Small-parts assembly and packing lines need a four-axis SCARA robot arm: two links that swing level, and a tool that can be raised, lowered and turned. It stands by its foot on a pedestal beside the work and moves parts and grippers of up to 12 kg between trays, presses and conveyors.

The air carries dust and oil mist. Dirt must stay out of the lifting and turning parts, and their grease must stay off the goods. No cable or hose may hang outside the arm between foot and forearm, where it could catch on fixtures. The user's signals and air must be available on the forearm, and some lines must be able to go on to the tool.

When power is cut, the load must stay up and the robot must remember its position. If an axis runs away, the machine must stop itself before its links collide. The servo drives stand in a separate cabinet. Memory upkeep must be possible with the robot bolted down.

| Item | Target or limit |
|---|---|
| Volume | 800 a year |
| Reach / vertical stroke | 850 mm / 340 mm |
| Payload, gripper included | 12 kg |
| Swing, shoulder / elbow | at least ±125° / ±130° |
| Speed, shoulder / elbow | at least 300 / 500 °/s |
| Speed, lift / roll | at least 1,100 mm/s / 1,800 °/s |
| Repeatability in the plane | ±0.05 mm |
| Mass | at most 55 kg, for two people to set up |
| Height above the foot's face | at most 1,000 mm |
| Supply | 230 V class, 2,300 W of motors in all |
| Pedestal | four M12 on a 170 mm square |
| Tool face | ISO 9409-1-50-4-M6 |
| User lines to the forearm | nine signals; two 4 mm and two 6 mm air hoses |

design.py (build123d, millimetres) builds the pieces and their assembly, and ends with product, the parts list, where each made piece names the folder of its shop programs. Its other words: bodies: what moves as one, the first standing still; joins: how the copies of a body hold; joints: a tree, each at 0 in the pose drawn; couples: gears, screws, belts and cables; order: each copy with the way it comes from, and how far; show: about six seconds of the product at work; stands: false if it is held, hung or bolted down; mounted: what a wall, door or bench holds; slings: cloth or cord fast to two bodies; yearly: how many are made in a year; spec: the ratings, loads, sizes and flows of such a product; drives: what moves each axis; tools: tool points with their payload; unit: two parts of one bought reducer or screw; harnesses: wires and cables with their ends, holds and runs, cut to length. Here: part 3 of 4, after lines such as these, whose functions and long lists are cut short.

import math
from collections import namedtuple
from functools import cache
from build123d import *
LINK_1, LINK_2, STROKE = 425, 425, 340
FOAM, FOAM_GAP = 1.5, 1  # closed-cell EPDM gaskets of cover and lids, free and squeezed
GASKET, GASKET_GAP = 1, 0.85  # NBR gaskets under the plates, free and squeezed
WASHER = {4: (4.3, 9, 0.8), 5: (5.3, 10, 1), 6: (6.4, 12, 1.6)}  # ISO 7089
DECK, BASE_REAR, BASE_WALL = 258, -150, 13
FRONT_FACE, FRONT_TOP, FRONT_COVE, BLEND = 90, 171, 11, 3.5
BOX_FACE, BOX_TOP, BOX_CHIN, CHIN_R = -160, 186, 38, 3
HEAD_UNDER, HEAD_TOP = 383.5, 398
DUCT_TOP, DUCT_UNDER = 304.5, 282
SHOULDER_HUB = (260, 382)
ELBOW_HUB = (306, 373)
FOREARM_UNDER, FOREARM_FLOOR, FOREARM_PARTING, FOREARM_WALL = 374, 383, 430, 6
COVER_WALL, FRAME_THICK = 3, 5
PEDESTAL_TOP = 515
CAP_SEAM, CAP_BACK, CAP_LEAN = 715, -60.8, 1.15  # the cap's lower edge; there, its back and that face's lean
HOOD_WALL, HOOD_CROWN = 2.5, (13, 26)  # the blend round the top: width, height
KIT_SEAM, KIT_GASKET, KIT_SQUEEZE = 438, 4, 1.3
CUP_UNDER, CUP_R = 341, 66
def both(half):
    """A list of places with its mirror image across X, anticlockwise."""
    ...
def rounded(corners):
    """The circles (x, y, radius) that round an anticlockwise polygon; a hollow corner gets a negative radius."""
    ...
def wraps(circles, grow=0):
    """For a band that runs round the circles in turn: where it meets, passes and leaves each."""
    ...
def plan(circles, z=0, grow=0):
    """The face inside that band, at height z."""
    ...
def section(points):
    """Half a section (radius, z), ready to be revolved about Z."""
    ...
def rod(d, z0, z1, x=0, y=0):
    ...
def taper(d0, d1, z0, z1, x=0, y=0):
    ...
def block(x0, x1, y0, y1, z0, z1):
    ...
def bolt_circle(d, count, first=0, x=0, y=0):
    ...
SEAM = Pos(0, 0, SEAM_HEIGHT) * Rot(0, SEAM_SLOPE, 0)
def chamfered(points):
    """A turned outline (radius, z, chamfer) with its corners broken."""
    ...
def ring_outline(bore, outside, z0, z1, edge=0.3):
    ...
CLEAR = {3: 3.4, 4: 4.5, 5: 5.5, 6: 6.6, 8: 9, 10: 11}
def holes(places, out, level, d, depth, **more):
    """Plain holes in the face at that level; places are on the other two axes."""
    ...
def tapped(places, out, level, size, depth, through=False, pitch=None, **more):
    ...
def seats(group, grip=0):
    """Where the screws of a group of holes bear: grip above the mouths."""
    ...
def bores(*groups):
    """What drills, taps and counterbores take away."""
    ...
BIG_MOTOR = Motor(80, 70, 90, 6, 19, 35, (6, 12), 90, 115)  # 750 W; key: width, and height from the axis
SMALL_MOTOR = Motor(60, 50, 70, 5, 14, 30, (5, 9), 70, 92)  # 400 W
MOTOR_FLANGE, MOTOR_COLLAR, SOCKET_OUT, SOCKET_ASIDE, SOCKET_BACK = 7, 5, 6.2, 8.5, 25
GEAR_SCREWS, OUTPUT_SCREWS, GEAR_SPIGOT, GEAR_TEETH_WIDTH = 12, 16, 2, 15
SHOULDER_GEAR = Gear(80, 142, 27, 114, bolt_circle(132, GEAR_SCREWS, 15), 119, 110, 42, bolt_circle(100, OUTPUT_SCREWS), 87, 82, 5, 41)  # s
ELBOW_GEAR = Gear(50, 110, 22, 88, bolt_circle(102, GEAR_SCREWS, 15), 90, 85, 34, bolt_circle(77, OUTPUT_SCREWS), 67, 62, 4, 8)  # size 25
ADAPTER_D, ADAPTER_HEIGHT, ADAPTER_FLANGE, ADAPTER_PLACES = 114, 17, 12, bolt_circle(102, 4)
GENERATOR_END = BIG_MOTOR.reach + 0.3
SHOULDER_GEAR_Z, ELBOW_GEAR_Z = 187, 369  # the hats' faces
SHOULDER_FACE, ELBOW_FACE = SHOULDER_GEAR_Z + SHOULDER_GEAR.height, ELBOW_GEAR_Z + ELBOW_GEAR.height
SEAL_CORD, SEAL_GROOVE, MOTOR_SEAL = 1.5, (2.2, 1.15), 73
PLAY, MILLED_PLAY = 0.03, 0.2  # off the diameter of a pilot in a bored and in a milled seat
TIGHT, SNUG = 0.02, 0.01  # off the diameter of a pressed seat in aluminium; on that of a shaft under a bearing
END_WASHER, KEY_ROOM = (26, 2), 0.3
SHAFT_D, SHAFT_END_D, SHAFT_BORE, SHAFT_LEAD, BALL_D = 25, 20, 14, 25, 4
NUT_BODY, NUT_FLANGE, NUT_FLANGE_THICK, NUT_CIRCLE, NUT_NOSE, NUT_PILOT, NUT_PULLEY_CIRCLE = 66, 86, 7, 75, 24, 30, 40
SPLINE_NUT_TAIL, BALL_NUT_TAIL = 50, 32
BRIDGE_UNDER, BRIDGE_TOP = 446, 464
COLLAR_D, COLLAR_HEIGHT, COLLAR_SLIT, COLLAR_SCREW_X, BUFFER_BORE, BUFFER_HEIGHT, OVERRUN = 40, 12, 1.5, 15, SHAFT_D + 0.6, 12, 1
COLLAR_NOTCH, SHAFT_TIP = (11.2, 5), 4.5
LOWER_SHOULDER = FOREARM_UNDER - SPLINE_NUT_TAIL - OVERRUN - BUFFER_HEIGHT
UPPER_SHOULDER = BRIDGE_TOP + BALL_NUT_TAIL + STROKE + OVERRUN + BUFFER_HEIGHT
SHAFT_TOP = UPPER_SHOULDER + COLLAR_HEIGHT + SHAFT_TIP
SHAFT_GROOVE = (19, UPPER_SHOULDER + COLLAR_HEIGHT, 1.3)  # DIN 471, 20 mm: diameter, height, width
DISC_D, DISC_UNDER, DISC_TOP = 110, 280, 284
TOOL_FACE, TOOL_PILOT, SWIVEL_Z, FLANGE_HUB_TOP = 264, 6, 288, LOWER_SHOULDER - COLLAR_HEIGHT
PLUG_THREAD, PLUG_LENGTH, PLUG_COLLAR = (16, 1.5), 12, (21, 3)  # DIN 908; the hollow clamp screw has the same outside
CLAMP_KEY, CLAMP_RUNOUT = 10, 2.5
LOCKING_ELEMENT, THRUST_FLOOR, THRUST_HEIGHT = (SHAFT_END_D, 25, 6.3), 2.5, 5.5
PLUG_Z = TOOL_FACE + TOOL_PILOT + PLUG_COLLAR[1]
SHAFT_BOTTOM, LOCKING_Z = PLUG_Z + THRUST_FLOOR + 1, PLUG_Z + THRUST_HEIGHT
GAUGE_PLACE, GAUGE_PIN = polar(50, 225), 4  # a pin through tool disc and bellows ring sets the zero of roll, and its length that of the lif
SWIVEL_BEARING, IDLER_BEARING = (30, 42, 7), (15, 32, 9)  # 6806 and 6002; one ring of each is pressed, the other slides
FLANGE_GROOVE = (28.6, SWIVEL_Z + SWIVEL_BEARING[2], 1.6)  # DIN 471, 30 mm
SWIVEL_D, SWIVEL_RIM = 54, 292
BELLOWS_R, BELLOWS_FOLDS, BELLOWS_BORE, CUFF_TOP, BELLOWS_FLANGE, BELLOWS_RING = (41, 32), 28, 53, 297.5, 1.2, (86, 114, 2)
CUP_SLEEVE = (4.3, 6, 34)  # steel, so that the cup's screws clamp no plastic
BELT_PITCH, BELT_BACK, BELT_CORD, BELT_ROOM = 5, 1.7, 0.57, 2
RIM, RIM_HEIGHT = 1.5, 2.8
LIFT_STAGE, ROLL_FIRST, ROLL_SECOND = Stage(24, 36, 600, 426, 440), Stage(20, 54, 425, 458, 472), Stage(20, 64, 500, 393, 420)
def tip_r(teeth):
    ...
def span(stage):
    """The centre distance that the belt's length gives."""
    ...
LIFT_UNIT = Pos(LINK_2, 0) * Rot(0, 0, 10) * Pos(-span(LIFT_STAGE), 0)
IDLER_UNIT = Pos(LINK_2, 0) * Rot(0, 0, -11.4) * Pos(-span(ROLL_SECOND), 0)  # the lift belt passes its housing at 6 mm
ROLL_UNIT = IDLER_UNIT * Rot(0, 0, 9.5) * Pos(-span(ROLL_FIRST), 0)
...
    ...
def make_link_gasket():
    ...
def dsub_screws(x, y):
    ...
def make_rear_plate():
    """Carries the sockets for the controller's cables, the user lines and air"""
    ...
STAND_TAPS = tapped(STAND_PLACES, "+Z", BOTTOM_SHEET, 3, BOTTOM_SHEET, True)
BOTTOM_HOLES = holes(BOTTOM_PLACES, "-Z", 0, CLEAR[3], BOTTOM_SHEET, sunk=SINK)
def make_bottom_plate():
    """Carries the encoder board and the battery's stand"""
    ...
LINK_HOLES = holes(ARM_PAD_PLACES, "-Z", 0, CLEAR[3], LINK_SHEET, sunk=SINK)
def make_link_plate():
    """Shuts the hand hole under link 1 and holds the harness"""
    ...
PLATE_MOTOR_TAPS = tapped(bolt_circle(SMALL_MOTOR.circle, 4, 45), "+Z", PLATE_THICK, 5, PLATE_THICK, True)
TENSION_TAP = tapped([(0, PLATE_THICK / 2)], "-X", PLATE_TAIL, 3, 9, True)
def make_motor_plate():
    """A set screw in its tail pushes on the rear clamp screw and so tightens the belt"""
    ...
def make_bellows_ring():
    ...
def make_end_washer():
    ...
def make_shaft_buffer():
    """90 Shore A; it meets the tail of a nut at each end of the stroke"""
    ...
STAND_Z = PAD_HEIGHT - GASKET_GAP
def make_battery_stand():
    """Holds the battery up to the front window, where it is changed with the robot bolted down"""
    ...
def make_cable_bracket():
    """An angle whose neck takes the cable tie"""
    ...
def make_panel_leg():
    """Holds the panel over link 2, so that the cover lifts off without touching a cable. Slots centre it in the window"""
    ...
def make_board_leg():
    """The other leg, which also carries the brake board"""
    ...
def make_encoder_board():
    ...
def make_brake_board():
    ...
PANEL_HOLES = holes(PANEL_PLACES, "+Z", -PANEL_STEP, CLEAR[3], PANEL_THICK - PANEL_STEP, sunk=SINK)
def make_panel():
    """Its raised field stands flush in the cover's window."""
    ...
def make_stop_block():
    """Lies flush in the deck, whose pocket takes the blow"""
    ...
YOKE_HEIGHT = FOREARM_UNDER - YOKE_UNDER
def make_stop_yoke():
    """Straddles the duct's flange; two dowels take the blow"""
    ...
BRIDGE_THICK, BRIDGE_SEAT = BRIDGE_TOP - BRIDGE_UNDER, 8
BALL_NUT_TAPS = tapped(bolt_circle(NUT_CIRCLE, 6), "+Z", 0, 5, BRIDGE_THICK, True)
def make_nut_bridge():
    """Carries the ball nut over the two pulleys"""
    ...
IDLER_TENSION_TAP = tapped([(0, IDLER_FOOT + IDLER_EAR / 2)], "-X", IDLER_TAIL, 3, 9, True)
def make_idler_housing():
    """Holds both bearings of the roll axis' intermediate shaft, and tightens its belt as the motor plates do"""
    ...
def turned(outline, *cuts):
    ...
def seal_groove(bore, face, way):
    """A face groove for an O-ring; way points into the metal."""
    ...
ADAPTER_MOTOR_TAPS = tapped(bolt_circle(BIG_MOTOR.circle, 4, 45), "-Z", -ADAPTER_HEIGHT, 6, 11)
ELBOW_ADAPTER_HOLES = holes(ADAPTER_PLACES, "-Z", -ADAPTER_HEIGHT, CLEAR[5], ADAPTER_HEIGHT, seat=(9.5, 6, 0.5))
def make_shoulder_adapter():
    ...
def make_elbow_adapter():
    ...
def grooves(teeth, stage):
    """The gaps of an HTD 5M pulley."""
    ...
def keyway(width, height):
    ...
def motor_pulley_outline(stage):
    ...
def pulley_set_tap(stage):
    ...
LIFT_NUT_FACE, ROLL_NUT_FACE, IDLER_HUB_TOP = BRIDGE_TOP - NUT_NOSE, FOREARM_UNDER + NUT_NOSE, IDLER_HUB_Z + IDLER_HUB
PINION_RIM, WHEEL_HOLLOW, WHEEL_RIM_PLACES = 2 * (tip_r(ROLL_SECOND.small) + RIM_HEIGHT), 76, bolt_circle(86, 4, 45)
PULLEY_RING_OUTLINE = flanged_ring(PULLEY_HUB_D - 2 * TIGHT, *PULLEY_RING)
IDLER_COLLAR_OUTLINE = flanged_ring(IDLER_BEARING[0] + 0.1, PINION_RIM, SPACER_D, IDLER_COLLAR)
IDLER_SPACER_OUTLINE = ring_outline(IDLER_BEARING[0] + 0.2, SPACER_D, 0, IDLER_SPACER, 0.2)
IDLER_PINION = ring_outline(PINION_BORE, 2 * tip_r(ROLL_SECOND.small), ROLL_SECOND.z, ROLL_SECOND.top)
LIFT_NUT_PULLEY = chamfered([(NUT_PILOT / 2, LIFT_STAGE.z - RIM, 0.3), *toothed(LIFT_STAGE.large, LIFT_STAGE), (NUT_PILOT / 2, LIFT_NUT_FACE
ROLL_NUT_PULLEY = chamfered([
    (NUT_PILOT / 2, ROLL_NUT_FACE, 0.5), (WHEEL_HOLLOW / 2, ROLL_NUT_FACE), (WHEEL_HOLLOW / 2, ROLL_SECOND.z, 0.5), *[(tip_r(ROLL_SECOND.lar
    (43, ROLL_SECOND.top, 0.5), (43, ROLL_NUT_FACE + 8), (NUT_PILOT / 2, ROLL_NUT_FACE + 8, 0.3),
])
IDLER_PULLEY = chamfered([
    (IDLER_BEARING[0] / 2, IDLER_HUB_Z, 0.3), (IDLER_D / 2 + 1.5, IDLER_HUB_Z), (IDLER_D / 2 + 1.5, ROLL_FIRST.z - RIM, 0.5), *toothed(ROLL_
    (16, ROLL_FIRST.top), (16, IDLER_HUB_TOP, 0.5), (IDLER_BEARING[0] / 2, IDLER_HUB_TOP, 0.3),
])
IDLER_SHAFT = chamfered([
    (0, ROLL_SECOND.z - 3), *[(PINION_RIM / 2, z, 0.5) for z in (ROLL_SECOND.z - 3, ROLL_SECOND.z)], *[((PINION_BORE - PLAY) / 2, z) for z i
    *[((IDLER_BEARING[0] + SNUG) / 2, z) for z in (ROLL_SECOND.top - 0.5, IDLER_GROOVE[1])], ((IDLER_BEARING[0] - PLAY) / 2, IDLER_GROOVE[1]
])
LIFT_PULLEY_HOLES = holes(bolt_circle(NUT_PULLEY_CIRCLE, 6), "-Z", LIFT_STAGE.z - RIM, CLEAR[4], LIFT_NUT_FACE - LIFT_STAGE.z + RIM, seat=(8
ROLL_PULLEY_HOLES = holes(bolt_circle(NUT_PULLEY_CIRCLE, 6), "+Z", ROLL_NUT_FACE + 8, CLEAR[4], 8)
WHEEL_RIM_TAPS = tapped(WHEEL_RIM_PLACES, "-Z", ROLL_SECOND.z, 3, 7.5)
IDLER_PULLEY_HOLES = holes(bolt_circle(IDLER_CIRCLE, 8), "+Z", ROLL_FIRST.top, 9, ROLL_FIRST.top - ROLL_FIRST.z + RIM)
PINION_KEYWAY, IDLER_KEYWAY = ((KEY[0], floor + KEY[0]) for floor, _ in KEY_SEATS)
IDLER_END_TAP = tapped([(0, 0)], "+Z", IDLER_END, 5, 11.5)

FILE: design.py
def motor_pulley(stage):
    """Its square end drives the brake's disc."""
    with BuildPart() as pulley:
        add(turned(motor_pulley_outline(stage), grooves(stage.small, stage), keyway(*SMALL_MOTOR.key), *bores(pulley_set_tap(stage))))
        with BuildSketch(Plane.XY.offset(stage.z - BRAKE_HUB)):
            Circle(BRAKE_SQUARE)
            Rectangle(BRAKE_SQUARE, BRAKE_SQUARE, rotation=45, mode=Mode.SUBTRACT)
        extrude(amount=BRAKE_HUB - RIM, mode=Mode.SUBTRACT)
    return pulley.part


def make_lift_motor_pulley():
    return motor_pulley(LIFT_STAGE)


def make_roll_motor_pulley():
    return motor_pulley(ROLL_FIRST)


def make_pulley_ring():
    """The upper rim of a motor pulley, pressed on its hub."""
    return turned(PULLEY_RING_OUTLINE)


def make_lift_nut_pulley():
    return turned(LIFT_NUT_PULLEY, grooves(LIFT_STAGE.large, LIFT_STAGE), *bores(LIFT_PULLEY_HOLES))


def make_roll_nut_pulley():
    return turned(ROLL_NUT_PULLEY, grooves(ROLL_SECOND.large, ROLL_SECOND), *bores(ROLL_PULLEY_HOLES, WHEEL_RIM_TAPS))


def make_pulley_rim():
    """Screwed under the roll nut's pulley, whose gaps are cut from both ends."""
    return washer(WHEEL_HOLLOW, round(2 * (tip_r(ROLL_SECOND.large) + RIM_HEIGHT)), RIM, WHEEL_RIM_PLACES, CLEAR[3])


def make_idler_pulley():
    """It hangs over the upper bearing; a key reaches the housing's three screws through its holes."""
    return turned(IDLER_PULLEY, grooves(ROLL_FIRST.large, ROLL_FIRST), keyway(*IDLER_KEYWAY), *bores(IDLER_PULLEY_HOLES))


def make_idler_pinion():
    return turned(IDLER_PINION, grooves(ROLL_SECOND.small, ROLL_SECOND), keyway(*PINION_KEYWAY))


def make_key():
    width, length, _ = KEY
    with BuildPart() as key:
        with BuildSketch(Plane.YZ):
            SlotOverall(length, width, rotation=90)
        extrude(amount=width)
    return key.part


def make_idler_shaft():
    """Its head is the pinion's lower rim; the end screw draws pinion, bearings and pulley against it."""
    return turned(IDLER_SHAFT, *[Pos(floor, 0, z) * make_key() for floor, z in KEY_SEATS], *bores(IDLER_END_TAP))


CABLE_BUSH = chamfered([
    (BUSH_BORE / 2, -BUSH_LENGTH, 1.5), (BUSH_D / 2 + 1.5 * TIGHT, -BUSH_LENGTH, 1), (BUSH_D / 2 + 1.5 * TIGHT, 0), (BUSH_RECESS / 2 - 1, 0, 0.3), (BUSH_RECESS / 2 - 1, 3, 1), (BUSH_BORE / 2, 3, 2.5),
])
STOP_COLLAR = ring_outline(SHAFT_END_D, COLLAR_D, 0, COLLAR_HEIGHT, 0.2)  # its edges are barely broken, so that it bears on the circlip close to the groove
COLLAR_HOLE = holes([(COLLAR_SCREW_X, COLLAR_HEIGHT / 2)], "+Y", COLLAR_NOTCH[1], CLEAR[4], COLLAR_NOTCH[1])
COLLAR_TAP = tapped([(COLLAR_SCREW_X, COLLAR_HEIGHT / 2)], "+Y", 0, 4, 16, True)


def make_idler_spacer():
    return turned(IDLER_SPACER_OUTLINE)


def make_idler_collar():
    """One is the pinion's upper rim, the other covers the housing."""
    return turned(IDLER_COLLAR_OUTLINE)


def make_cable_bush():
    """Leads the harness into link 1, and is the hard track of the lip seal."""
    return turned(CABLE_BUSH)


def make_stop_collar():
    slit, notch = block(0, COLLAR_D, -COLLAR_SLIT / 2, COLLAR_SLIT / 2, 0, COLLAR_HEIGHT), block(COLLAR_NOTCH[0], COLLAR_D, COLLAR_NOTCH[1], COLLAR_D, 0, COLLAR_HEIGHT)
    return turned(STOP_COLLAR, slit, notch, *bores(COLLAR_HOLE, COLLAR_TAP))


# The tool face is ISO 9409-1-50-4-M6: 63 across, a 31.5 H7 pilot, four M6 and a 6 H7 pin hole on a 50 circle.
TOOL_FLANGE = chamfered([
    (31.5 / 2, TOOL_FACE, 0.5), (63 / 2, TOOL_FACE, 0.5), (63 / 2, DISC_UNDER), (DISC_D / 2, DISC_UNDER, 0.5), (DISC_D / 2, DISC_TOP, 0.5), (16.5, DISC_TOP), (16.5, SWIVEL_Z),
    ((SWIVEL_BEARING[0] - SNUG) / 2, SWIVEL_Z), ((SWIVEL_BEARING[0] - SNUG) / 2, FLANGE_HUB_TOP, 0.5), (SHAFT_END_D / 2, FLANGE_HUB_TOP, 0.5), (SHAFT_END_D / 2, LOCKING_Z + LOCKING_ELEMENT[2]),
    (LOCKING_ELEMENT[1] / 2, LOCKING_Z + LOCKING_ELEMENT[2]), (LOCKING_ELEMENT[1] / 2, TOOL_FACE + TOOL_PILOT, 0.5), (31.5 / 2, TOOL_FACE + TOOL_PILOT),
])
THRUST_RING = chamfered([
    (PLUG_THREAD[0] / 2 + 0.2, 0, 0.2), *[(LOCKING_ELEMENT[1] / 2 - 0.1, z, 0.2) for z in (0, THRUST_HEIGHT)],
    (SHAFT_END_D / 2 + 0.1, THRUST_HEIGHT, 0.2), (SHAFT_END_D / 2 + 0.1, THRUST_FLOOR), (PLUG_THREAD[0] / 2 + 0.2, THRUST_FLOOR),
])
CLAMP_SCREW = chamfered([
    (CLAMP_KEY / 2 - 0.1, -PLUG_LENGTH), (PLUG_THREAD[0] / 2, -PLUG_LENGTH, 1), (PLUG_THREAD[0] / 2, 0),
    (PLUG_COLLAR[0] / 2, 0, 0.2), (PLUG_COLLAR[0] / 2, PLUG_COLLAR[1], 0.5), (CLAMP_KEY / 2 - 0.1, PLUG_COLLAR[1]),
])
TOOL_TAPS = tapped(bolt_circle(50, 4, 45), "-Z", TOOL_FACE, 6, 10)
TOOL_PIN = holes([(-25, 0)], "-Z", TOOL_FACE, 6, 7, through=False, reamed=True)
GAUGE_HOLE = holes([GAUGE_PLACE], "-Z", DISC_UNDER, GAUGE_PIN, DISC_TOP - DISC_UNDER)
SWIVEL_RING = chamfered([
    (19.5, DISC_TOP + 1.5, 0.3), (SWIVEL_D / 2, DISC_TOP + 1.5, 0.5), (SWIVEL_D / 2, SWIVEL_RIM), (SWIVEL_D / 2 + 0.8, SWIVEL_RIM), (SWIVEL_D / 2 + 0.8, SWIVEL_Z + 8, 0.8),
    ((SWIVEL_BEARING[1] - TIGHT) / 2, SWIVEL_Z + 8, 0.5), ((SWIVEL_BEARING[1] - TIGHT) / 2, SWIVEL_Z), (19.5, SWIVEL_Z),
])


def make_tool_flange():
    """The clamp screw in the shaft's end wedges a taper locking element in its bore, and draws its hub against the stop collar."""
    groove, z, width = FLANGE_GROOVE
    return turned(TOOL_FLANGE, Pos(0, 0, z) * washer(groove, 34, width), *bores(TOOL_TAPS, TOOL_PIN, GAUGE_HOLE))


def make_thrust_ring():
    return turned(THRUST_RING)


def make_clamp_screw():
    """Its key socket runs right through, and passes the tool's hoses and cable."""
    with BuildPart() as screw:
        revolve(section(CLAMP_SCREW), Axis.Z)
        with BuildSketch():
            RegularPolygon(CLAMP_KEY / 2, 6, major_radius=False)
        extrude(amount=PLUG_LENGTH, both=True, mode=Mode.SUBTRACT)
    return screw.part


def make_swivel_ring():
    """The bellows' cuff is stretched over its rim and sits under it."""
    return turned(SWIVEL_RING)


# ---------------------------------------------------------------- bought units, to their outer sizes
def rotor_outline(m, gap=0):
    """Shaft with collar, front bearing, magnets, rear bearing and encoder disc; with gap, the room round them."""
    run, collar, core = gap / 12, m.shaft / 2 + 2.5, 0.27 * m.side
    return [
        (0, MOTOR_COLLAR), (collar + run, MOTOR_COLLAR), (collar + run, -14 + run), (core + gap, -14 + run), (core + gap, 14 - m.body - run), (6 + run, 14 - m.body - run),
        (6 + run, -m.body - 6 + 6 * gap), (core + 4 * gap, -m.body - 6 + 6 * gap), (core + 4 * gap, -m.body - 8 - 20 * gap), (0, -m.body - 8 - 20 * gap),
    ]


def make_motor_case(m):
    half, mouth = m.side / 2, SOCKET_BACK - m.body
    with BuildPart() as case:
        Box(m.side, m.side, m.body, align=(Align.CENTER, Align.CENTER, Align.MAX))
        Cylinder(0.65 * m.side, 400, mode=Mode.INTERSECT)
        add([rod(m.pilot - PLAY, 0, 3), taper(0.76 * m.side, 0.86 * m.side, -m.length, -m.body), block(half, half + 12.4, -15, 15, mouth, mouth + 18)])
        for place in bolt_circle(m.circle, 4, 45):
            add([rod(CLEAR[m.screw], -MOTOR_FLANGE, 0, *place), rod(2.5 * m.screw, -m.length, -MOTOR_FLANGE, *place)], mode=Mode.SUBTRACT)
        for y, size in ((SOCKET_ASIDE, (9.8, 9.8, 18.4)), (-SOCKET_ASIDE, (7.1, 10.1, 12.4))):  # Mini-Fit for power, Micro-Fit for the encoder
            with Locations((half + SOCKET_OUT, y, mouth)):
                Box(*size, mode=Mode.SUBTRACT)
        revolve(section(rotor_outline(m, 0.5)), Axis.Z, mode=Mode.SUBTRACT)
    return case.part


def make_motor_rotor(m):
    width, height = m.key
    with BuildPart() as rotor:
        revolve(section(rotor_outline(m)), Axis.Z)
        add([rod(m.shaft - PLAY, 0, m.reach), block(0, height, -width / 2, width / 2, MOTOR_COLLAR + 3, m.reach - 3)])
        add(rod(5, m.reach - 13, m.reach), mode=Mode.SUBTRACT)
    return rotor.part


def roller_track(g, gap):
    """From below upward, where the two rings of the crossed roller bearing meet."""
    r, middle = (g.output - PLAY) / 2 + gap, g.thick / 2 + 1
    return [(r, middle - 4), (r + 4, middle), (r, middle + 4)]


def output_depth(g):
    return 2 * g.screw + 1


def make_flexspline(g):
    """The hat with the outer ring."""
    track, brim, r = roller_track(g, 0.04), GEAR_SPIGOT + 1, g.cup / 2
    outline = [
        (g.pilot / 2, 0), ((g.flange - PLAY) / 2, 0), ((g.flange - PLAY) / 2, g.thick), (track[0][0], g.thick), *reversed(track), (track[0][0], brim + 1),
        (r, brim + 1), (r, g.height - 0.5), (r - 1, g.height - 0.5), (r - 1, brim), (g.pilot / 2, brim),
    ]
    return turned(outline, seal_groove(g.hat_seal, 0, 1), *[rod(CLEAR[g.screw], 0, g.thick, *p) for p in g.places])


def make_circular_spline(g):
    track, low, teeth, r = roller_track(g, 0), GEAR_SPIGOT + 3, g.height - GEAR_TEETH_WIDTH, g.cup / 2
    outline = [(r + 3, low), (track[0][0], low), *track, (track[0][0], g.height), (r + 0.04, g.height), (r + 0.04, teeth), (r + 3, teeth)]
    return turned(outline, seal_groove(g.out_seal, g.height, -1), *[rod(g.screw, g.height - output_depth(g), g.height, *p) for p in g.out_places])


def make_wave_generator(g, reach):
    """In the motor's frame; reach: from the motor's face to the middle of the teeth."""
    with BuildPart() as generator:
        add([rod(g.cup - 2.08, reach - 5.5, reach + 5.5), rod(36, MOTOR_COLLAR, reach)])
        add([rod(BIG_MOTOR.shaft, 0, 99), rod(END_WASHER[0] + 1, GENERATOR_END, 99), keyway(*BIG_MOTOR.key)], mode=Mode.SUBTRACT)
    return generator.part


def make_lip_seal(outside, width):
    r, lip = outside / 2 + 0.1, BUSH_D / 2 - 0.25
    return turned([(lip + 1, 0), (r, 0), (r, width), (r - 2, width), (r - 2, 2), (lip + 3, 2), (lip + 3, width - 1.5), (lip + 1, width - 1.5), (lip, width - 3)])


def make_service_plug():
    r, (collar, height) = PLUG_THREAD[0] / 2, PLUG_COLLAR
    return socket_screw([(r, 0), (collar / 2, 0), (collar / 2, height)], 2 * r, PLUG_LENGTH, 8, -4.5)


def make_oil_plug():
    stem = OIL_HOLE.d / 2 + 0.1
    return turned(chamfered([(0, -5), (stem, -5, 0.6), (stem, 0), (2.75, 0), (2.75, 1.5, 0.5), (0, 1.5)]))


def make_breather():
    """A bead snaps it into the cup's floor. The filter mesh behind its bars is not drawn"""
    r, floor, wall = BREATHER_D / 2, HOOD_WALL, 1.5
    with BuildPart() as vent:
        with GridLocations(5, 0, 6, 1):
            Box(1, BREATHER_D, wall, align=(Align.CENTER, Align.CENTER, Align.MAX))
        Cylinder(r, 2 * wall, mode=Mode.INTERSECT)
        revolve(section([(r - wall, -wall), (r + 2, -wall), (r + 2, 0), (r - 0.05, 0), (r - 0.05, floor), (r + 0.4, floor), (r - 0.5, floor + 3), (r - wall, floor + 3)]), Axis.Z)
    return vent.part


def make_line_grommet():
    """Each of its three ports is shut by a skin until a line is pushed through; the skins are not drawn"""
    stem = SHAFT_BORE / 2 + 0.15
    return turned(chamfered([(0, -6), (stem, -6, 0.8), (stem, 0), (9, 0), (9, 2, 1), (0, 2)]), *[rod(4, -6, 2, *p) for p in bolt_circle(7, 3)])


SPLINE_GROOVES = bolt_circle(SHAFT_D, 3, 60)


def nut_outline(tail, gap=0):
    r = 26 + gap
    return [(0, -tail), (22, -tail), (22, -10), (r, -10), (r, 0), (r + 3, 3), (r + 3, 9), (r, 12), (r, NUT_NOSE), ((NUT_PILOT - PLAY) / 2, NUT_NOSE), ((NUT_PILOT - PLAY) / 2, NUT_NOSE + 3), (0, NUT_NOSE + 3)]


def make_nut_bearing():
    with BuildPart() as ring:
        add([rod(NUT_FLANGE, -NUT_FLANGE_THICK, 0), rod(NUT_BODY - PLAY, 0, 16)])
        revolve(section(nut_outline(20, 0.04)), Axis.Z, mode=Mode.SUBTRACT)
        with PolarLocations(NUT_CIRCLE / 2, 6):
            Hole(CLEAR[5] / 2)
    return ring.part


def make_rotary_nut(tail, splined):
    with BuildPart() as nut:
        revolve(section(nut_outline(tail)), Axis.Z)
        Hole(SHAFT_D / 2 + 0.03)
        if splined:
            add([rod(2.94, 4 - tail, NUT_NOSE - 4, *p) for p in SPLINE_GROOVES])
        add([rod(4, NUT_NOSE - 10, NUT_NOSE, *p) for p in bolt_circle(NUT_PULLEY_CIRCLE, 6)], mode=Mode.SUBTRACT)
    return nut.part


def make_shaft():
    """Hollow, with a right-handed ball track that runs out through both shoulders, three spline grooves, a tapped end and a circlip groove."""
    turn = Edge.make_helix(SHAFT_LEAD, SHAFT_LEAD, SHAFT_D / 2 + 0.8)
    with BuildPart() as track:
        with BuildSketch(Plane(turn @ 0, z_dir=turn % 0)):
            Circle(BALL_D / 2)
        sweep(path=turn, is_frenet=True)
    with BuildPart() as shaft:
        add([rod(SHAFT_D, LOWER_SHOULDER, UPPER_SHOULDER), rod(SHAFT_END_D - 0.02, SHAFT_BOTTOM, SHAFT_TOP)])
        add(Pos(0, 0, SHAFT_GROOVE[1]) * washer(SHAFT_GROOVE[0], SHAFT_D, SHAFT_GROOVE[2]), mode=Mode.SUBTRACT)
        for z in range(LOWER_SHOULDER - 12, UPPER_SHOULDER + BALL_D, SHAFT_LEAD):
            add(Pos(0, 0, z) * Rot(0, 0, 20) * track.part, mode=Mode.SUBTRACT)
        add([rod(SHAFT_BORE, 0, 1000), *[rod(3, 0, 1000, *p) for p in SPLINE_GROOVES]], mode=Mode.SUBTRACT)
        add(rod(PLUG_THREAD[0], SHAFT_BOTTOM, SHAFT_BOTTOM + PLUG_LENGTH), mode=Mode.SUBTRACT)
    return shaft.part


def make_brake():
    with BuildPart() as brake:
        add(washer(32, BRAKE_D, BRAKE_HEIGHT, BRAKE_PLACES, CLEAR[4]))
        add(rod(56, BRAKE_HEIGHT - 6.1, BRAKE_HEIGHT - 1.9), mode=Mode.SUBTRACT)
    return brake.part


def make_brake_disc():
    with BuildPart() as disc:
        with BuildSketch(Plane.XY.offset(BRAKE_HEIGHT - 6)):
            Circle(27)
            Rectangle(BRAKE_SQUARE + 0.06, BRAKE_SQUARE + 0.06, rotation=45, mode=Mode.SUBTRACT)
        extrude(amount=4)
    return disc.part


def belt_width(stage):
    return stage.top - stage.z - BELT_ROOM


def make_belt(stage):
    """Teeth are drawn on the free spans only"""
    wheels = [(0, 0, tip_r(stage.small)), (span(stage), 0, tip_r(stage.large))]
    (a, _, b), (c, _, d) = wraps(wheels, 0.1)
    with BuildPart() as belt:
        with BuildSketch(Plane.XY.offset(stage.z + BELT_ROOM / 2)):
            add(plan(wheels, 0, BELT_BACK))
            add(plan(wheels), mode=Mode.SUBTRACT)
            for start, end in ((Vector(b), Vector(c)), (Vector(a), Vector(d))):
                with Locations(*[start + (end - start).normalized() * s for s in range(15, int((end - start).length) - 18, BELT_PITCH)]):
                    Circle(1.5)
        extrude(amount=belt_width(stage))
    return belt.part


def make_bearing_ring(sizes, inner):
    bore, outside, width = sizes
    race, seat = (bore + 0.32 * (outside - bore)) / 2 + 0.04 * (not inner), (bore if inner else outside) / 2
    return turned([(seat, 0), (race, 0), (race, width / 4), (race + 1.5, width / 2), (race, 3 * width / 4), (race, width), (seat, width)])


def make_circlip(bore, outside, thick):
    """Of even width and without its eyes"""
    with BuildPart() as clip:
        add(washer(bore, outside, thick))
        add(block(0, outside, -2.5, 2.5, 0, thick), mode=Mode.SUBTRACT)
    return clip.part


def make_bellows():
    """Its folds hold 450 mm of cloth, and its cuff is stretched over the swivel ring. The inside of the folds is one bore"""
    low, high = DISC_TOP + 1.5, CUP_UNDER - BELLOWS_FLANGE
    levels = [(low, 0), *[(CUFF_TOP + (high - CUFF_TOP) * k / (2 * BELLOWS_FOLDS), k % 2) for k in range(2 * BELLOWS_FOLDS + 1)]]
    with BuildPart() as bellows:
        loft([Face(Wire.make_polygon([(*p, z) for p in bolt_circle(2 * BELLOWS_R[k], 6)])) for z, k in levels], ruled=True)
        add([rod(BELLOWS_BORE, low, high), rod(SWIVEL_D - 0.6, low, SWIVEL_RIM), rod(SWIVEL_D + 3, SWIVEL_RIM, CUFF_TOP - 1)], mode=Mode.SUBTRACT)
        add(Pos(0, 0, high) * washer(62, BELLOWS_RING[1], BELLOWS_FLANGE, CUP_PLACES, CUP_SLEEVE[1]))
    return bellows.part


def make_tie_mount(height):
    with BuildPart() as mount:
        add(block(-7, 14, -6, 6, 0, height))
        add([rod(CLEAR[4], 0, height), rod(8, SADDLE_GRIP, height), block(SADDLE_TIE - 3, SADDLE_TIE + 3, -7, 7, height - 5.5, height - 2.5)], mode=Mode.SUBTRACT)
    return mount.part


def union_height(hose):
    return 3 * hose - 1


def make_air_union(hose):
    with BuildPart() as union:
        with BuildSketch():
            RegularPolygon(hose / 2 + 4, 6, major_radius=False, rotation=30)
        extrude(amount=hose)
        add([rod(hose + 6, -UNION_LENGTH, 0), taper(hose + 7.5, hose + 3, hose, 2 * hose), rod(hose + 4, 2 * hose, union_height(hose))])
        Hole(hose / 2)
    return union.part


def make_blanking_plug(hose):
    top = union_height(hose)
    return turned(chamfered([(0, 0), (hose / 2, 0, 0.5), (hose / 2, top), (hose / 2 + 0.6, top), (hose / 2 + 0.6, 28, 1), (0, 28)]))


def make_lamp():
    with BuildPart() as lamp:
        add(rod(24, 0, 12))
        fillet(lamp.edges().sort_by(Axis.Z)[-1], 10)
        add(rod(12, -LAMP_LENGTH, 0))
    return lamp.part


def make_button():
    return turned(chamfered([(0, -LAMP_LENGTH), (5, -LAMP_LENGTH), (5, 0), (6, 0), (6, 5, 1), (4.2, 5), (4.2, 13, 1.5), (0, 13)]))


def make_dsub_socket():
    with BuildPart() as socket:
        add(flat(centred(12.5, 31, 1), 1, (3.1, dsub_screws(0, 0))))
        extrude(plan(rounded(both([(4, 8.6, 2), (-4, 7.2, 2)]))), 7)
        extrude(plan(centred(DSUB_CUTOUT[0] - 0.6, DSUB_CUTOUT[1] - 0.6, 2.5)), -DSUB_LENGTH)
        add([rod(1.1, 2, 7, x, 2.77 * (k - (count - 1) / 2)) for x, count in ((1.4, 5), (-1.4, 4)) for k in range(count)], mode=Mode.SUBTRACT)
    return socket.part


def make_power_socket():
    with BuildPart() as socket:
        add(flat(centred(43, 80, 4), 4, (CLEAR[4], POWER_SCREWS)))
        extrude(plan(centred(40, 60, 4)), 28)
        extrude(plan(centred(POWER_CUTOUT[0] - 1, POWER_CUTOUT[1] - 1, 2.5)), -SOCKET_LENGTH)
        extrude(plan(centred(34, 54, 2), 28), -14, mode=Mode.SUBTRACT)
    return socket.part


def make_data_socket():
    with BuildPart() as socket:
        add(flat(centred(26, 26, 3), 3, (3.2, DATA_SCREWS)))
        add([rod(DATA_CUTOUT - 0.6, -SOCKET_LENGTH, 0), rod(22, 0, 17)])
        add(rod(18, 6, 17), mode=Mode.SUBTRACT)
    return socket.part


def make_battery():
    with BuildPart() as pack:
        add(flat(centred(14, 80, 4), BATTERY_EAR, (CLEAR[3], BATTERY_SCREWS)))
        extrude(plan(centred(22, 57, 3)), BATTERY_HEIGHT)
    return pack.part


def make_cover_insert():
    """Its flange stands on link 2, so that the screw clamps metal only and the gasket keeps its gap."""
    top = FOAM_GAP + FRAME_THICK
    return turned([(2, 0), (INSERT_FLANGE / 2, 0), (INSERT_FLANGE / 2, FOAM_GAP), (INSERT_D / 2, FOAM_GAP), (INSERT_D / 2, top), (2, top)])


def make_jack_screw():
    with BuildPart() as screw:
        add([make_nut(2.3, 4.75, 4.8), rod(3, -5, 0.5)])
    return screw.part


# ---------------------------------------------------------------- standard parts
CAP_HEAD = {3: (5.5, 2.5), 4: (7, 3), 5: (8.5, 4), 6: (10, 5), 8: (13, 6), 10: (16, 8)}  # ISO 4762: head and key
PAN_HEAD = {2.2: (4.2, 1.8), 2.9: (5.5, 2.4)}  # tapping screws: head and its height


def socket_screw(head, d, length, key, floor):
    with BuildPart() as screw:
        revolve(section([(0, -length), (0.4 * d, -length), (d / 2, 0.1 * d - length), *head, (0, head[-1][1])]), Axis.Z)
        with BuildSketch(Plane.XY.offset(floor)):
            RegularPolygon(key / 2, 6, major_radius=False)
        extrude(amount=d, mode=Mode.SUBTRACT)
    return screw.part


@cache
def make_cap_screw(d, length):
    r, key = CAP_HEAD[d][0] / 2, CAP_HEAD[d][1]
    return socket_screw([(d / 2, 0), (r, 0), (r, 0.9 * d), (r - 0.1 * d, d)], d, length, key, 0.45 * d)


@cache
def make_button_screw(length):
    return socket_screw([(1.5, 0), (2.85, 0), (2.85, 0.3), (2.2, 1.1), (1.3, 1.65)], 3, length, 2, 0.5)


@cache
def make_sunk_screw(length):
    return socket_screw([(1.5, -1.86), (3.36, 0)], 3, length, 2, -1.3)


@cache
def make_tapping_screw(d, length):
    head, height = PAN_HEAD[d]
    return socket_screw([(d / 2, 0), (head / 2, 0), (head / 2, height - 1), (0.35 * head, height)], d, length, 0.7 * d, height - 1.2)


@cache
def make_set_screw(d, length):
    return socket_screw([(d / 2, 0)], d, length, d / 2, -d / 2)


def make_nut(d, flats, height):
    with BuildPart() as nut:
        with BuildSketch():
            RegularPolygon(flats / 2, 6, major_radius=False)
            Circle(d / 2, mode=Mode.SUBTRACT)
        extrude(amount=height)
    return nut.part


def make_dowel(d, length):
    return turned(chamfered([(0, 0), (d / 2, 0, d / 10), (d / 2, length, d / 10), (0, length)]))


def make_o_ring(bore):
    with BuildPart() as seal:
        Torus((bore + SEAL_CORD) / 2, SEAL_CORD / 2)
    return seal.part


# ---------------------------------------------------------------- where the pieces stand
def lifted(z):
    return Pos(0, 0, z)


FLIP = Rot(180, 0, 0)
BASE = Rot(0, 0, 180)
ELBOW = BASE * Pos(LINK_1, 0)
DUCT = ELBOW * Rot(0, 0, 180)
QUILL = ELBOW * Pos(LINK_2, 0)

SHOULDER_DRIVE, ELBOW_DRIVE = DRIVES = BASE * lifted(SHOULDER_GEAR_Z) * Rot(0, 0, -90), ELBOW * lifted(ADAPTER_SEAT) * FLIP
SHOULDER_MOTOR, ELBOW_MOTOR = BIG_MOTORS = [drive * lifted(-ADAPTER_HEIGHT) for drive in DRIVES]
ELBOW_HAT = ELBOW * lifted(ELBOW_GEAR_Z)
LIFT, IDLER, ROLL = ELBOW * LIFT_UNIT, ELBOW * IDLER_UNIT, ELBOW * ROLL_UNIT
PLATES = LIFT * lifted(LIFT_PLATE_Z), ROLL * lifted(ROLL_PLATE_Z)
LIFT_MOTOR, ROLL_MOTOR = (plate * lifted(PLATE_THICK) * Rot(0, 180, 0) for plate in PLATES)
BRAKES = [plate * lifted(-BRAKE_SPACER - BRAKE_HEIGHT) for plate in PLATES]
MOTOR_STAGES = (LIFT, LIFT_STAGE), (ROLL, ROLL_FIRST)
HEADS = BASE * lifted(HEAD_TOP), DUCT * lifted(DUCT_UNDER) * FLIP
TOP = ELBOW * PANEL
FRONT_PLATE, REAR_PLATE = (BASE * Plane.YZ.offset(x).location for x in (FRONT_FACE + GASKET_GAP, BOX_FACE - GASKET_GAP - REAR_SHEET))
BOTTOM_PLATE, LINK_PLATE = BASE * lifted(STAND_Z - BOTTOM_SHEET), BASE * Pos(ARM_PAD_X, 0, ARM_PAD_Z - GASKET_GAP - LINK_SHEET)
HATCH = QUILL * Plane.YZ.offset(HATCH_PAD - GASKET_GAP - HATCH_SHEET).location * Pos(0, HATCH_Z)
BATTERY = BASE * Plane.YZ.offset(BATTERY_X).location * Pos(0, BATTERY_Z)
CUP_RING = QUILL * lifted(FOREARM_UNDER - CUP_SLEEVE[2] - BELLOWS_RING[2])
BOARDS = (
    (BOTTOM_PLATE * Pos(ENCODER_BOARD_X, 0, STANDOFF), ENCODER_BOARD_HOLES),
    (ELBOW * Plane((LEG_X, STANDOFF - LEG_OUTER, BRAKE_BOARD_Z), (-1, 0, 0), (0, 1, 0)).location, BRAKE_BOARD_HOLES),
)
SADDLES = (
    BASE * Plane((BASE_WEB_X, 0, BASE_TIE_Z), (0, 0, -1), (-1, 0, 0)).location,
    HEADS[0] * Pos(SADDLE_X, 0, -CHANNEL_DEPTH) * Rot(0, 0, 180),
    HEADS[1] * Pos(SADDLE_X, 0, -CHANNEL_DEPTH) * Rot(0, 0, 180),
    LINK_PLATE * Pos(LINK_SADDLE_X, 0, LINK_SHEET) * Rot(0, 0, 180),
)
# Outside the base; inside the rear plate, link 1 and link 2; four inside the base. On each bare seat lies a lug, or outside a washer, and on that a toothed lock washer.
EARTH_POINTS = [
    BASE * seats(FOOT_EARTH_TAP)[0], REAR_PLATE * Pos(*REAR_EARTH, REAR_SHEET), BASE * seats(ARM_EARTH_TAP)[0], ELBOW * seats(FOREARM_EARTH_TAP)[0],
    *[BASE * at for at in seats(BASE_EARTH_TAPS)],
]
SHOULDER_PADS = [BASE * lifted(DECK - STOP_STEP - SHOULDER_PAD[1] / 2) * side * SHOULDER_PAD_SEAT * Rot(90, 0, 0) for side in (Location(), FLIP)]
ELBOW_PADS = [ELBOW * lifted(YOKE_UNDER + ELBOW_PAD[1] / 2) * side * ELBOW_PAD_SEAT * Rot(-90, 0, 0) for side in (Location(), FLIP)]
SEAL_SINK, SUNK = SEAL_GROOVE[1] / 2, -0.04


def on_rear(place):
    return REAR_PLATE * Pos(*place) * FLIP


if __name__ == "__main__":
    big_case, big_rotor, small_case, small_rotor = (make(m) for m in (BIG_MOTOR, SMALL_MOTOR) for make in (make_motor_case, make_motor_rotor))
    lid, nut_bearing = make_duct_lid(), make_nut_bearing()
    assembly = Compound(children=[
        BASE * make_base(),  # Base-1
        BASE * make_column(),  # Column-1
        BASE * make_inner_link(),  # Inner link-1
        ELBOW * make_outer_link(),  # Outer link-1
        DUCT * make_elbow_duct(),  # Elbow duct-1
        *[BASE * at * make_dowel(*COLUMN_DOWEL) for at in seats(DECK_PIN_HOLES, -DECK_PIN_HOLES.depth)],  # Column dowel
        *[BASE * at * washer(*WASHER[6]) for at in seats(TONGUE_HOLES)],  # Column washer
        *[BASE * at * make_cap_screw(6, 20) for at in seats(TONGUE_HOLES, WASHER[6][2])],  # Column screw
        *[DUCT * at * make_dowel(*DOWEL) for at in seats(DUCT_PIN_HOLES, -DUCT_PIN_HOLES.depth)],  # Duct dowel
        *[DUCT * at * make_cap_screw(5, 20) for at in seats(DUCT_TAPS, DUCT_SEAT - FOREARM_UNDER)],  # Duct screw
        *[head * lifted(FOAM_GAP - FOAM) * make_lid_gasket() for head in HEADS],  # Lid gasket
        *[head * lid for head in HEADS],  # Duct lid
        *[head * at * make_sunk_screw(10) for head in HEADS for at in seats(LID_HOLES, SUNK)],  # Lid screw
        *[head * lifted(-CHANNEL_DEPTH) * make_cable_bush() for head in HEADS],  # Cable bush
        BASE * lifted(SHOULDER_HUB[1]) * FLIP * make_lip_seal(*SHOULDER_LIP_SEAL),  # Shoulder lip seal-1
        ELBOW * lifted(ELBOW_HUB[0]) * make_lip_seal(*ELBOW_LIP_SEAL),  # Elbow lip seal-1
        BASE * lifted(SHOULDER_HUB[0] - WIPER[1]) * make_deck_wiper(),  # Deck wiper-1
        BASE * seats(SERVICE_TAP)[0] * make_service_plug(),  # Service plug-1
        BASE * lifted(DECK) * make_stop_block(),  # Stop block-1
        BASE * seats(STOP_TAP, STOP_HEIGHT - STOP_SEAT)[0] * make_cap_screw(8, 40),  # Stop block screw-1
        *[at * make_shoulder_pad() for at in SHOULDER_PADS],  # Shoulder pad
        ELBOW * lifted(YOKE_UNDER) * make_stop_yoke(),  # Stop yoke-1
        *[ELBOW * at * make_dowel(*YOKE_DOWEL) for at in seats(YOKE_DOWEL_HOLES, -YOKE_DOWEL_HOLES.depth)],  # Yoke dowel
        *[ELBOW * at * make_cap_screw(8, 40) for at in seats(YOKE_TAPS, YOKE_HEIGHT - YOKE_SEAT)],  # Yoke screw
        *[at * make_elbow_pad() for at in ELBOW_PADS],  # Elbow pad
        FRONT_PLATE * make_front_plate(),  # Front plate-1
        FRONT_PLATE * lifted(-GASKET) * make_front_gasket(),  # Front gasket-1
        *[BASE * at * make_button_screw(8) for at in seats(FRONT_TAPS, GASKET_GAP + SHEET)],  # Front screw
        BOTTOM_PLATE * make_bottom_plate(),  # Bottom plate-1
        BOTTOM_PLATE * lifted(BOTTOM_SHEET) * make_bottom_gasket(),  # Bottom gasket-1
        *[BOTTOM_PLATE * at * make_sunk_screw(10) for at in seats(BOTTOM_HOLES, SUNK)],  # Bottom screw
        LINK_PLATE * make_link_plate(),  # Link plate-1
        LINK_PLATE * lifted(LINK_SHEET) * make_link_gasket(),  # Link gasket-1
        *[LINK_PLATE * at * make_sunk_screw(10) for at in seats(LINK_HOLES, SUNK)],  # Link plate screw
        REAR_PLATE * make_rear_plate(),  # Rear plate-1
        REAR_PLATE * lifted(REAR_SHEET) * make_rear_gasket(),  # Rear gasket-1
        *[BASE * at * make_cap_screw(4, 12) for at in seats(REAR_TAPS, GASKET_GAP + REAR_SHEET)],  # Rear screw
        BASE * seats(SIDE_TAP)[0] * washer(*WASHER[4]),  # Side washer-1
        BASE * seats(SIDE_TAP, WASHER[4][2])[0] * make_cap_screw(4, 6),  # Side screw-1
        EARTH_POINTS[0] * washer(*WASHER[4]),  # Earth washer-1
        *[at * lifted(EARTH_LUG) * washer(*LOCK_WASHER) for at in EARTH_POINTS],  # Earth lock washer
        *[at * lifted(EARTH_LUG + LOCK_WASHER[2]) * make_cap_screw(4, 10) for at in EARTH_POINTS],  # Earth screw

        SHOULDER_DRIVE * make_shoulder_adapter(),  # Shoulder adapter-1
        SHOULDER_MOTOR * big_case,  # Shoulder motor-1
        SHOULDER_MOTOR * big_rotor,  # Shoulder rotor-1
        SHOULDER_DRIVE * make_circular_spline(SHOULDER_GEAR),  # Shoulder circular spline-1
        SHOULDER_DRIVE * make_flexspline(SHOULDER_GEAR),  # Shoulder flexspline-1
        SHOULDER_MOTOR * make_wave_generator(SHOULDER_GEAR, ADAPTER_HEIGHT + SHOULDER_GEAR.height - GEAR_TEETH_WIDTH / 2),  # Shoulder wave generator-1
        SHOULDER_DRIVE * lifted(SEAL_SINK) * make_o_ring(SHOULDER_GEAR.hat_seal),  # Large O ring-1
        BASE * lifted(SHOULDER_FACE - SEAL_SINK) * make_o_ring(SHOULDER_GEAR.out_seal),  # Shoulder O ring-1
        *[BASE * at * make_cap_screw(5, 50) for at in seats(BASE_GEAR_TAPS, ADAPTER_FLANGE + SHOULDER_GEAR.thick)],  # Shoulder gear screw
        *[BASE * at * FLIP * washer(*WASHER[5]) for at in seats(SHOULDER_OUT_HOLES, -SHOULDER_GEAR.web)],  # Shoulder washer
        *[BASE * at * FLIP * make_cap_screw(5, 50) for at in seats(SHOULDER_OUT_HOLES, -SHOULDER_GEAR.web - WASHER[5][2])],  # Shoulder output screw
        ELBOW_DRIVE * make_elbow_adapter(),  # Elbow adapter-1
        *[ELBOW_DRIVE * at * make_cap_screw(5, 20) for at in seats(ELBOW_ADAPTER_HOLES, -ELBOW_ADAPTER_HOLES.seat[1])],  # Adapter screw
        ELBOW_MOTOR * big_case,  # Elbow motor-1
        ELBOW_MOTOR * big_rotor,  # Elbow rotor-1
        ELBOW_HAT * make_circular_spline(ELBOW_GEAR),  # Elbow circular spline-1
        ELBOW_HAT * make_flexspline(ELBOW_GEAR),  # Elbow flexspline-1
        ELBOW_MOTOR * make_wave_generator(ELBOW_GEAR, ADAPTER_HEIGHT + ADAPTER_SEAT - ELBOW_FACE + GEAR_TEETH_WIDTH / 2),  # Elbow wave generator-1
        *[ELBOW * lifted(z + SEAL_SINK) * make_o_ring(ELBOW_GEAR.hat_seal) for z in (ELBOW_GEAR_Z, ADAPTER_SEAT)],  # Elbow O ring
        ELBOW * lifted(ELBOW_FACE - SEAL_SINK) * make_o_ring(ELBOW_GEAR.out_seal),  # Small O ring-1
        *[BASE * at * make_cap_screw(4, 30) for at in seats(ELBOW_GEAR_TAPS, ELBOW_GEAR.thick)],  # Elbow gear screw
        *[ELBOW * at * FLIP * washer(*WASHER[4]) for at in seats(ELBOW_OUT_HOLES, -ELBOW_GEAR.web)],  # Elbow washer
        *[ELBOW * at * FLIP * make_cap_screw(4, 16) for at in seats(ELBOW_OUT_HOLES, -ELBOW_GEAR.web - WASHER[4][2])],  # Elbow output screw
        *[motor * lifted(SEAL_SINK) * make_o_ring(MOTOR_SEAL) for motor in BIG_MOTORS],  # O ring
        *[drive * at * make_cap_screw(6, 16) for drive in DRIVES for at in seats(ADAPTER_MOTOR_TAPS, MOTOR_FLANGE)],  # Big motor screw
        *[motor * lifted(GENERATOR_END) * make_end_washer() for motor in BIG_MOTORS],  # End washer
        *[motor * lifted(GENERATOR_END + END_WASHER[1]) * make_cap_screw(5, 12) for motor in BIG_MOTORS],  # End screw

        QUILL * make_shaft(),  # Spline shaft-1
        QUILL * lifted(FOREARM_UNDER) * nut_bearing,  # Spline nut bearing-1
        QUILL * lifted(FOREARM_UNDER) * make_rotary_nut(SPLINE_NUT_TAIL, True),  # Spline nut-1
        *[ELBOW * at * make_cap_screw(5, 16) for at in seats(SPLINE_NUT_TAPS, NUT_FLANGE_THICK)],  # Lower flange screw
        QUILL * lifted(BRIDGE_TOP) * make_nut_bridge(),  # Nut bridge-1
        *[ELBOW * at * make_dowel(*DOWEL) for at in seats(BRIDGE_DOWEL_HOLES, -7.5)],  # Bridge dowel
        *[ELBOW * at * make_cap_screw(5, 20) for at in seats(BRIDGE_TAPS, BRIDGE_THICK - BRIDGE_SEAT)],  # Bridge screw
        QUILL * lifted(BRIDGE_TOP) * FLIP * nut_bearing,  # Ball nut bearing-1
        QUILL * lifted(BRIDGE_TOP) * FLIP * make_rotary_nut(BALL_NUT_TAIL, False),  # Ball nut-1
        *[QUILL * at * make_cap_screw(5, 16) for at in seats(BALL_NUT_TAPS, BRIDGE_TOP + NUT_FLANGE_THICK)],  # Upper flange screw
        QUILL * make_lift_nut_pulley(),  # Lift nut pulley-1
        *[QUILL * at * make_cap_screw(4, 20) for at in seats(LIFT_PULLEY_HOLES, -LIFT_PULLEY_HOLES.seat[1])],  # Lift pulley screw
        QUILL * make_roll_nut_pulley(),  # Roll nut pulley-1
        *[QUILL * at * make_cap_screw(4, 16) for at in seats(ROLL_PULLEY_HOLES)],  # Roll pulley screw
        QUILL * lifted(ROLL_SECOND.z - RIM) * make_pulley_rim(),  # Pulley rim-1
        *[QUILL * at * make_button_screw(8) for at in seats(WHEEL_RIM_TAPS, RIM)],  # Rim screw
        *[QUILL * lifted(z) * make_stop_collar() for z in (LOWER_SHOULDER - COLLAR_HEIGHT, UPPER_SHOULDER)],  # Stop collar
        *[QUILL * lifted(z) * seats(COLLAR_HOLE)[0] * make_cap_screw(4, 12) for z in (LOWER_SHOULDER - COLLAR_HEIGHT, UPPER_SHOULDER)],  # Collar screw
        *[QUILL * lifted(z) * make_shaft_buffer() for z in (LOWER_SHOULDER, UPPER_SHOULDER - BUFFER_HEIGHT)],  # Shaft buffer
        QUILL * lifted(SHAFT_GROOVE[1] + 0.05) * make_circlip(SHAFT_GROOVE[0], 23, 1.2),  # Shaft circlip-1

        *[plate * make_motor_plate() for plate in PLATES],  # Motor plate
        *[plate * Pos(*p, PLATE_THICK) * make_cap_screw(5, 16) for plate in PLATES for p in PLATE_SLOTS],  # Motor plate screw
        *[plate * at * make_cap_screw(5, 12) for plate in PLATES for at in seats(PLATE_MOTOR_TAPS, MOTOR_FLANGE)],  # Small motor screw
        *[at * seats(tap, 0.5)[0] * make_set_screw(3, 10) for at, tap in (*((plate, TENSION_TAP) for plate in PLATES), (IDLER, IDLER_TENSION_TAP))],  # Tension screw
        LIFT_MOTOR * small_case,  # Lift motor-1
        LIFT_MOTOR * Rot(0, 0, 180) * small_rotor,  # Lift rotor-1
        LIFT * make_lift_motor_pulley(),  # Lift motor pulley-1
        LIFT * make_belt(LIFT_STAGE),  # Lift belt-1
        BRAKES[0] * make_brake(),  # Lift brake-1
        BRAKES[1] * make_brake(),  # Roll brake-1
        *[at * make_brake_disc() for at in BRAKES],  # Brake disc
        *[at * Pos(*p, BRAKE_HEIGHT) * washer(4.3, 8, BRAKE_SPACER) for at in BRAKES for p in BRAKE_PLACES],  # Brake spacer
        *[at * Pos(*p) * FLIP * make_cap_screw(4, 50) for at in BRAKES for p in BRAKE_PLACES],  # Brake screw
        ROLL_MOTOR * small_case,  # Roll motor-1
        ROLL_MOTOR * Rot(0, 0, 180) * small_rotor,  # Roll rotor-1
        ROLL * make_roll_motor_pulley(),  # Roll motor pulley-1
        *[unit * lifted(stage.top) * make_pulley_ring() for unit, stage in MOTOR_STAGES],  # Pulley ring
        *[unit * seats(pulley_set_tap(stage), -0.5 - PLAY / 2)[0] * make_set_screw(3, 5) for unit, stage in MOTOR_STAGES],  # Pulley set screw
        ROLL * make_belt(ROLL_FIRST),  # First roll belt-1
        IDLER * make_belt(ROLL_SECOND),  # Second roll belt-1
        IDLER * make_idler_housing(),  # Idler housing-1
        *[ELBOW * at * washer(*WASHER[5]) for at in seats(IDLER_TAPS, IDLER_EAR)],  # Idler washer
        *[ELBOW * at * make_cap_screw(5, 20) for at in seats(IDLER_TAPS, IDLER_EAR + WASHER[5][2])],  # Idler screw
        IDLER * make_idler_pinion(),  # Idler pinion-1
        *[IDLER * at * make_idler_collar() for at in (lifted(ROLL_SECOND.top), lifted(IDLER_HUB_Z) * FLIP)],  # Idler collar
        IDLER * make_idler_shaft(),  # Idler shaft-1
        *[IDLER * lifted(z) * make_bearing_ring(IDLER_BEARING, True) for z in (IDLER_SEAT, IDLER_UPPER)],  # Idler bearing inner
        *[IDLER * lifted(z) * make_bearing_ring(IDLER_BEARING, False) for z in (IDLER_SEAT, IDLER_UPPER)],  # Idler bearing outer
        IDLER * lifted(IDLER_SEAT + IDLER_BEARING[2]) * make_idler_spacer(),  # Idler spacer-1
        IDLER * lifted(IDLER_GROOVE[1] + 0.05) * make_circlip(27.5, IDLER_GROOVE[0], 1.2),  # Idler circlip-1
        *[IDLER * Pos(floor, 0, z) * make_key() for floor, z in KEY_SEATS],  # Key
        IDLER * make_idler_pulley(),  # Idler pulley-1
        IDLER * lifted(IDLER_HUB_TOP) * make_end_washer(),  # End washer-3
        IDLER * lifted(IDLER_HUB_TOP + END_WASHER[1]) * make_cap_screw(5, 12),  # End screw-3

        ELBOW * make_arm_cover(),  # Arm cover-1
        ELBOW * SEAM * lifted(FOAM_GAP) * make_cover_frame(),  # Cover frame-1
        ELBOW * SEAM * make_cover_gasket(),  # Cover gasket-1
        *[ELBOW * SEAM * at * make_cover_insert() for at in seats(COVER_HOLES)],  # Cover insert
        *[ELBOW * SEAM * at * FLIP * make_cap_screw(4, 45) for at in seats(COVER_HOLES, -COVER_GRIP)],  # Cover screw
        QUILL * make_hood(),  # Hood-1
        QUILL * lifted(CAP_SEAM) * make_cap_gasket(),  # Cap gasket-1
        QUILL * make_hood_cap(),  # Hood cap-1
        *[QUILL * CAP_SCREWS * at * make_tapping_screw(2.9, 9.5) for at in seats(CAP_HOLES)],  # Hood cap screw
        QUILL * make_hood_seal(),  # Hood seal-1
        *[QUILL * flank * make_oil_plug() for flank in HOOD_FLANKS],  # Oil plug
        *[QUILL * Pos(*p, PEDESTAL_TOP - COVER_WALL) * FLIP * make_tapping_screw(2.9, 9.5) for p in HOOD_PLACES],  # Hood screw
        HATCH * make_grease_hatch(),  # Grease hatch-1
        HATCH * lifted(HATCH_SHEET) * make_hatch_gasket(),  # Hatch gasket-1
        *[at * make_line_grommet() for at in (HATCH * FLIP, QUILL * lifted(SHAFT_TOP))],  # Line grommet
        *[HATCH * Pos(*p) * FLIP * make_tapping_screw(2.2, 9.5) for p in HATCH_PLACES],  # Hatch screw
        QUILL * make_cup(),  # Cup-1
        QUILL * Pos(BREATHER_X, 0, CUP_UNDER) * make_breather(),  # Breather-1
        QUILL * make_cup_seal(),  # Cup seal-1
        QUILL * lifted(KIT_SEAM) * make_kit_gasket(),  # Kit gasket-1
        QUILL * make_bellows(),  # Bellows-1
        CUP_RING * make_bellows_ring(),  # Bellows ring-1
        *[CUP_RING * Pos(*p, BELLOWS_RING[2]) * washer(*CUP_SLEEVE) for p in CUP_PLACES],  # Cup sleeve
        *[CUP_RING * Pos(*p) * FLIP * make_cap_screw(4, 45) for p in CUP_PLACES],  # Cup screw
        QUILL * make_tool_flange(),  # Tool flange-1
        QUILL * lifted(LOCKING_Z) * washer(*LOCKING_ELEMENT),  # Locking element-1
        QUILL * lifted(PLUG_Z) * make_thrust_ring(),  # Thrust ring-1
        QUILL * lifted(PLUG_Z) * FLIP * make_clamp_screw(),  # Clamp screw-1
        QUILL * make_swivel_ring(),  # Swivel ring-1
        QUILL * lifted(SWIVEL_Z) * make_bearing_ring(SWIVEL_BEARING, True),  # Swivel bearing inner-1
        QUILL * lifted(SWIVEL_Z) * make_bearing_ring(SWIVEL_BEARING, False),  # Swivel bearing outer-1
        QUILL * lifted(FLANGE_GROOVE[1] + 0.05) * make_circlip(FLANGE_GROOVE[0], 33.5, 1.5),  # Swivel circlip-1

        ELBOW * make_panel_leg(),  # Panel leg-1
        ELBOW * make_board_leg(),  # Board leg-1
        *[ELBOW * at * make_cap_screw(4, 10) for at in seats(LEG_TAPS, LEG_THICK)],  # Leg screw
        TOP * make_panel(),  # Panel-1

        *[TOP * at * make_sunk_screw(8) for at in seats(PANEL_HOLES, SUNK)],  # Panel screw
        TOP * lifted(-PANEL_STEP) * make_panel_gasket(),  # Panel gasket-1
        *[at * make_air_union(4) for at in [TOP * Pos(*p) for p in PANEL_AIR_4] + [on_rear(p) for p in REAR_AIR_4]],  # Small air union
        *[at * make_air_union(6) for at in [TOP * Pos(*p) for p in PANEL_AIR_6] + [on_rear(p) for p in REAR_AIR_6]],  # Large air union
        *[TOP * Pos(*p) * make_blanking_plug(4) for p in PANEL_AIR_4],  # Small blanking plug
        TOP * Pos(*PANEL_AIR_6[0]) * make_blanking_plug(6),  # Large blanking plug-1
        TOP * Pos(*PANEL_LAMP) * make_lamp(),  # Lamp-1
        TOP * Pos(*PANEL_BUTTON) * make_button(),  # Brake release button-1
        TOP * Pos(*PANEL_LAMP, -PANEL_THICK) * FLIP * make_nut(12, 18, 6),  # Lamp nut-1
        TOP * Pos(*PANEL_BUTTON, -PANEL_THICK) * FLIP * make_nut(10, 16, 5),  # Button nut-1
        *[at * make_dsub_socket() for at in (TOP * Pos(*PANEL_DSUB), on_rear(REAR_DSUB))],  # User socket
        *[at * Pos(*p, 1) * make_jack_screw() for at in (TOP * Pos(*PANEL_DSUB), on_rear(REAR_DSUB)) for p in dsub_screws(0, 0)],  # User socket screw
        on_rear(REAR_POWER) * make_power_socket(),  # Power socket-1
        *[on_rear(REAR_POWER) * Pos(*p, 4) * make_cap_screw(4, 8) for p in POWER_SCREWS],  # Power socket screw
        on_rear(REAR_DATA) * make_data_socket(),  # Data socket-1
        *[on_rear(REAR_DATA) * Pos(*p, 3) * make_button_screw(6) for p in DATA_SCREWS],  # Data socket screw
        BOARDS[0][0] * make_encoder_board(),  # Encoder board-1
        BOARDS[1][0] * make_brake_board(),  # Brake board-1
        *[at * Pos(*p, -STANDOFF) * washer(3, STANDOFF_D, STANDOFF) for at, places in BOARDS for p in places],  # Standoff
        *[at * Pos(*p, BOARD_THICK) * make_button_screw(8) for at, places in BOARDS for p in places],  # Board screw
        BASE * Pos(BATTERY_X, 0, STAND_Z) * make_battery_stand(),  # Battery stand-1
        *[BOTTOM_PLATE * at * make_button_screw(5) for at in seats(STAND_TAPS, SHEET)],  # Stand screw
        BATTERY * make_battery(),  # Encoder battery-1
        *[BATTERY * Pos(*p, BATTERY_EAR) * make_button_screw(8) for p in BATTERY_SCREWS],  # Battery screw
        *[at * make_tie_mount(SADDLE_HEIGHT) for at in SADDLES[:3]],  # Tie mount
        SADDLES[3] * make_tie_mount(TALL_SADDLE),  # Tall tie mount-1
        *[at * lifted(SADDLE_GRIP) * make_cap_screw(4, 10) for at in SADDLES],  # Tie mount screw
        ELBOW * Pos(BRACKET_FACE, 0, LOW_POSTS) * make_cable_bracket(),  # Cable bracket-1
        *[ELBOW * at * make_cap_screw(4, 10) for at in seats(BRACKET_TAPS, SHEET)],  # Bracket screw
    ])


# ---------------------------------------------------------------- the list of pieces
GREY, CREAM = "#b4b4b4 paint", "#d9d7d0"
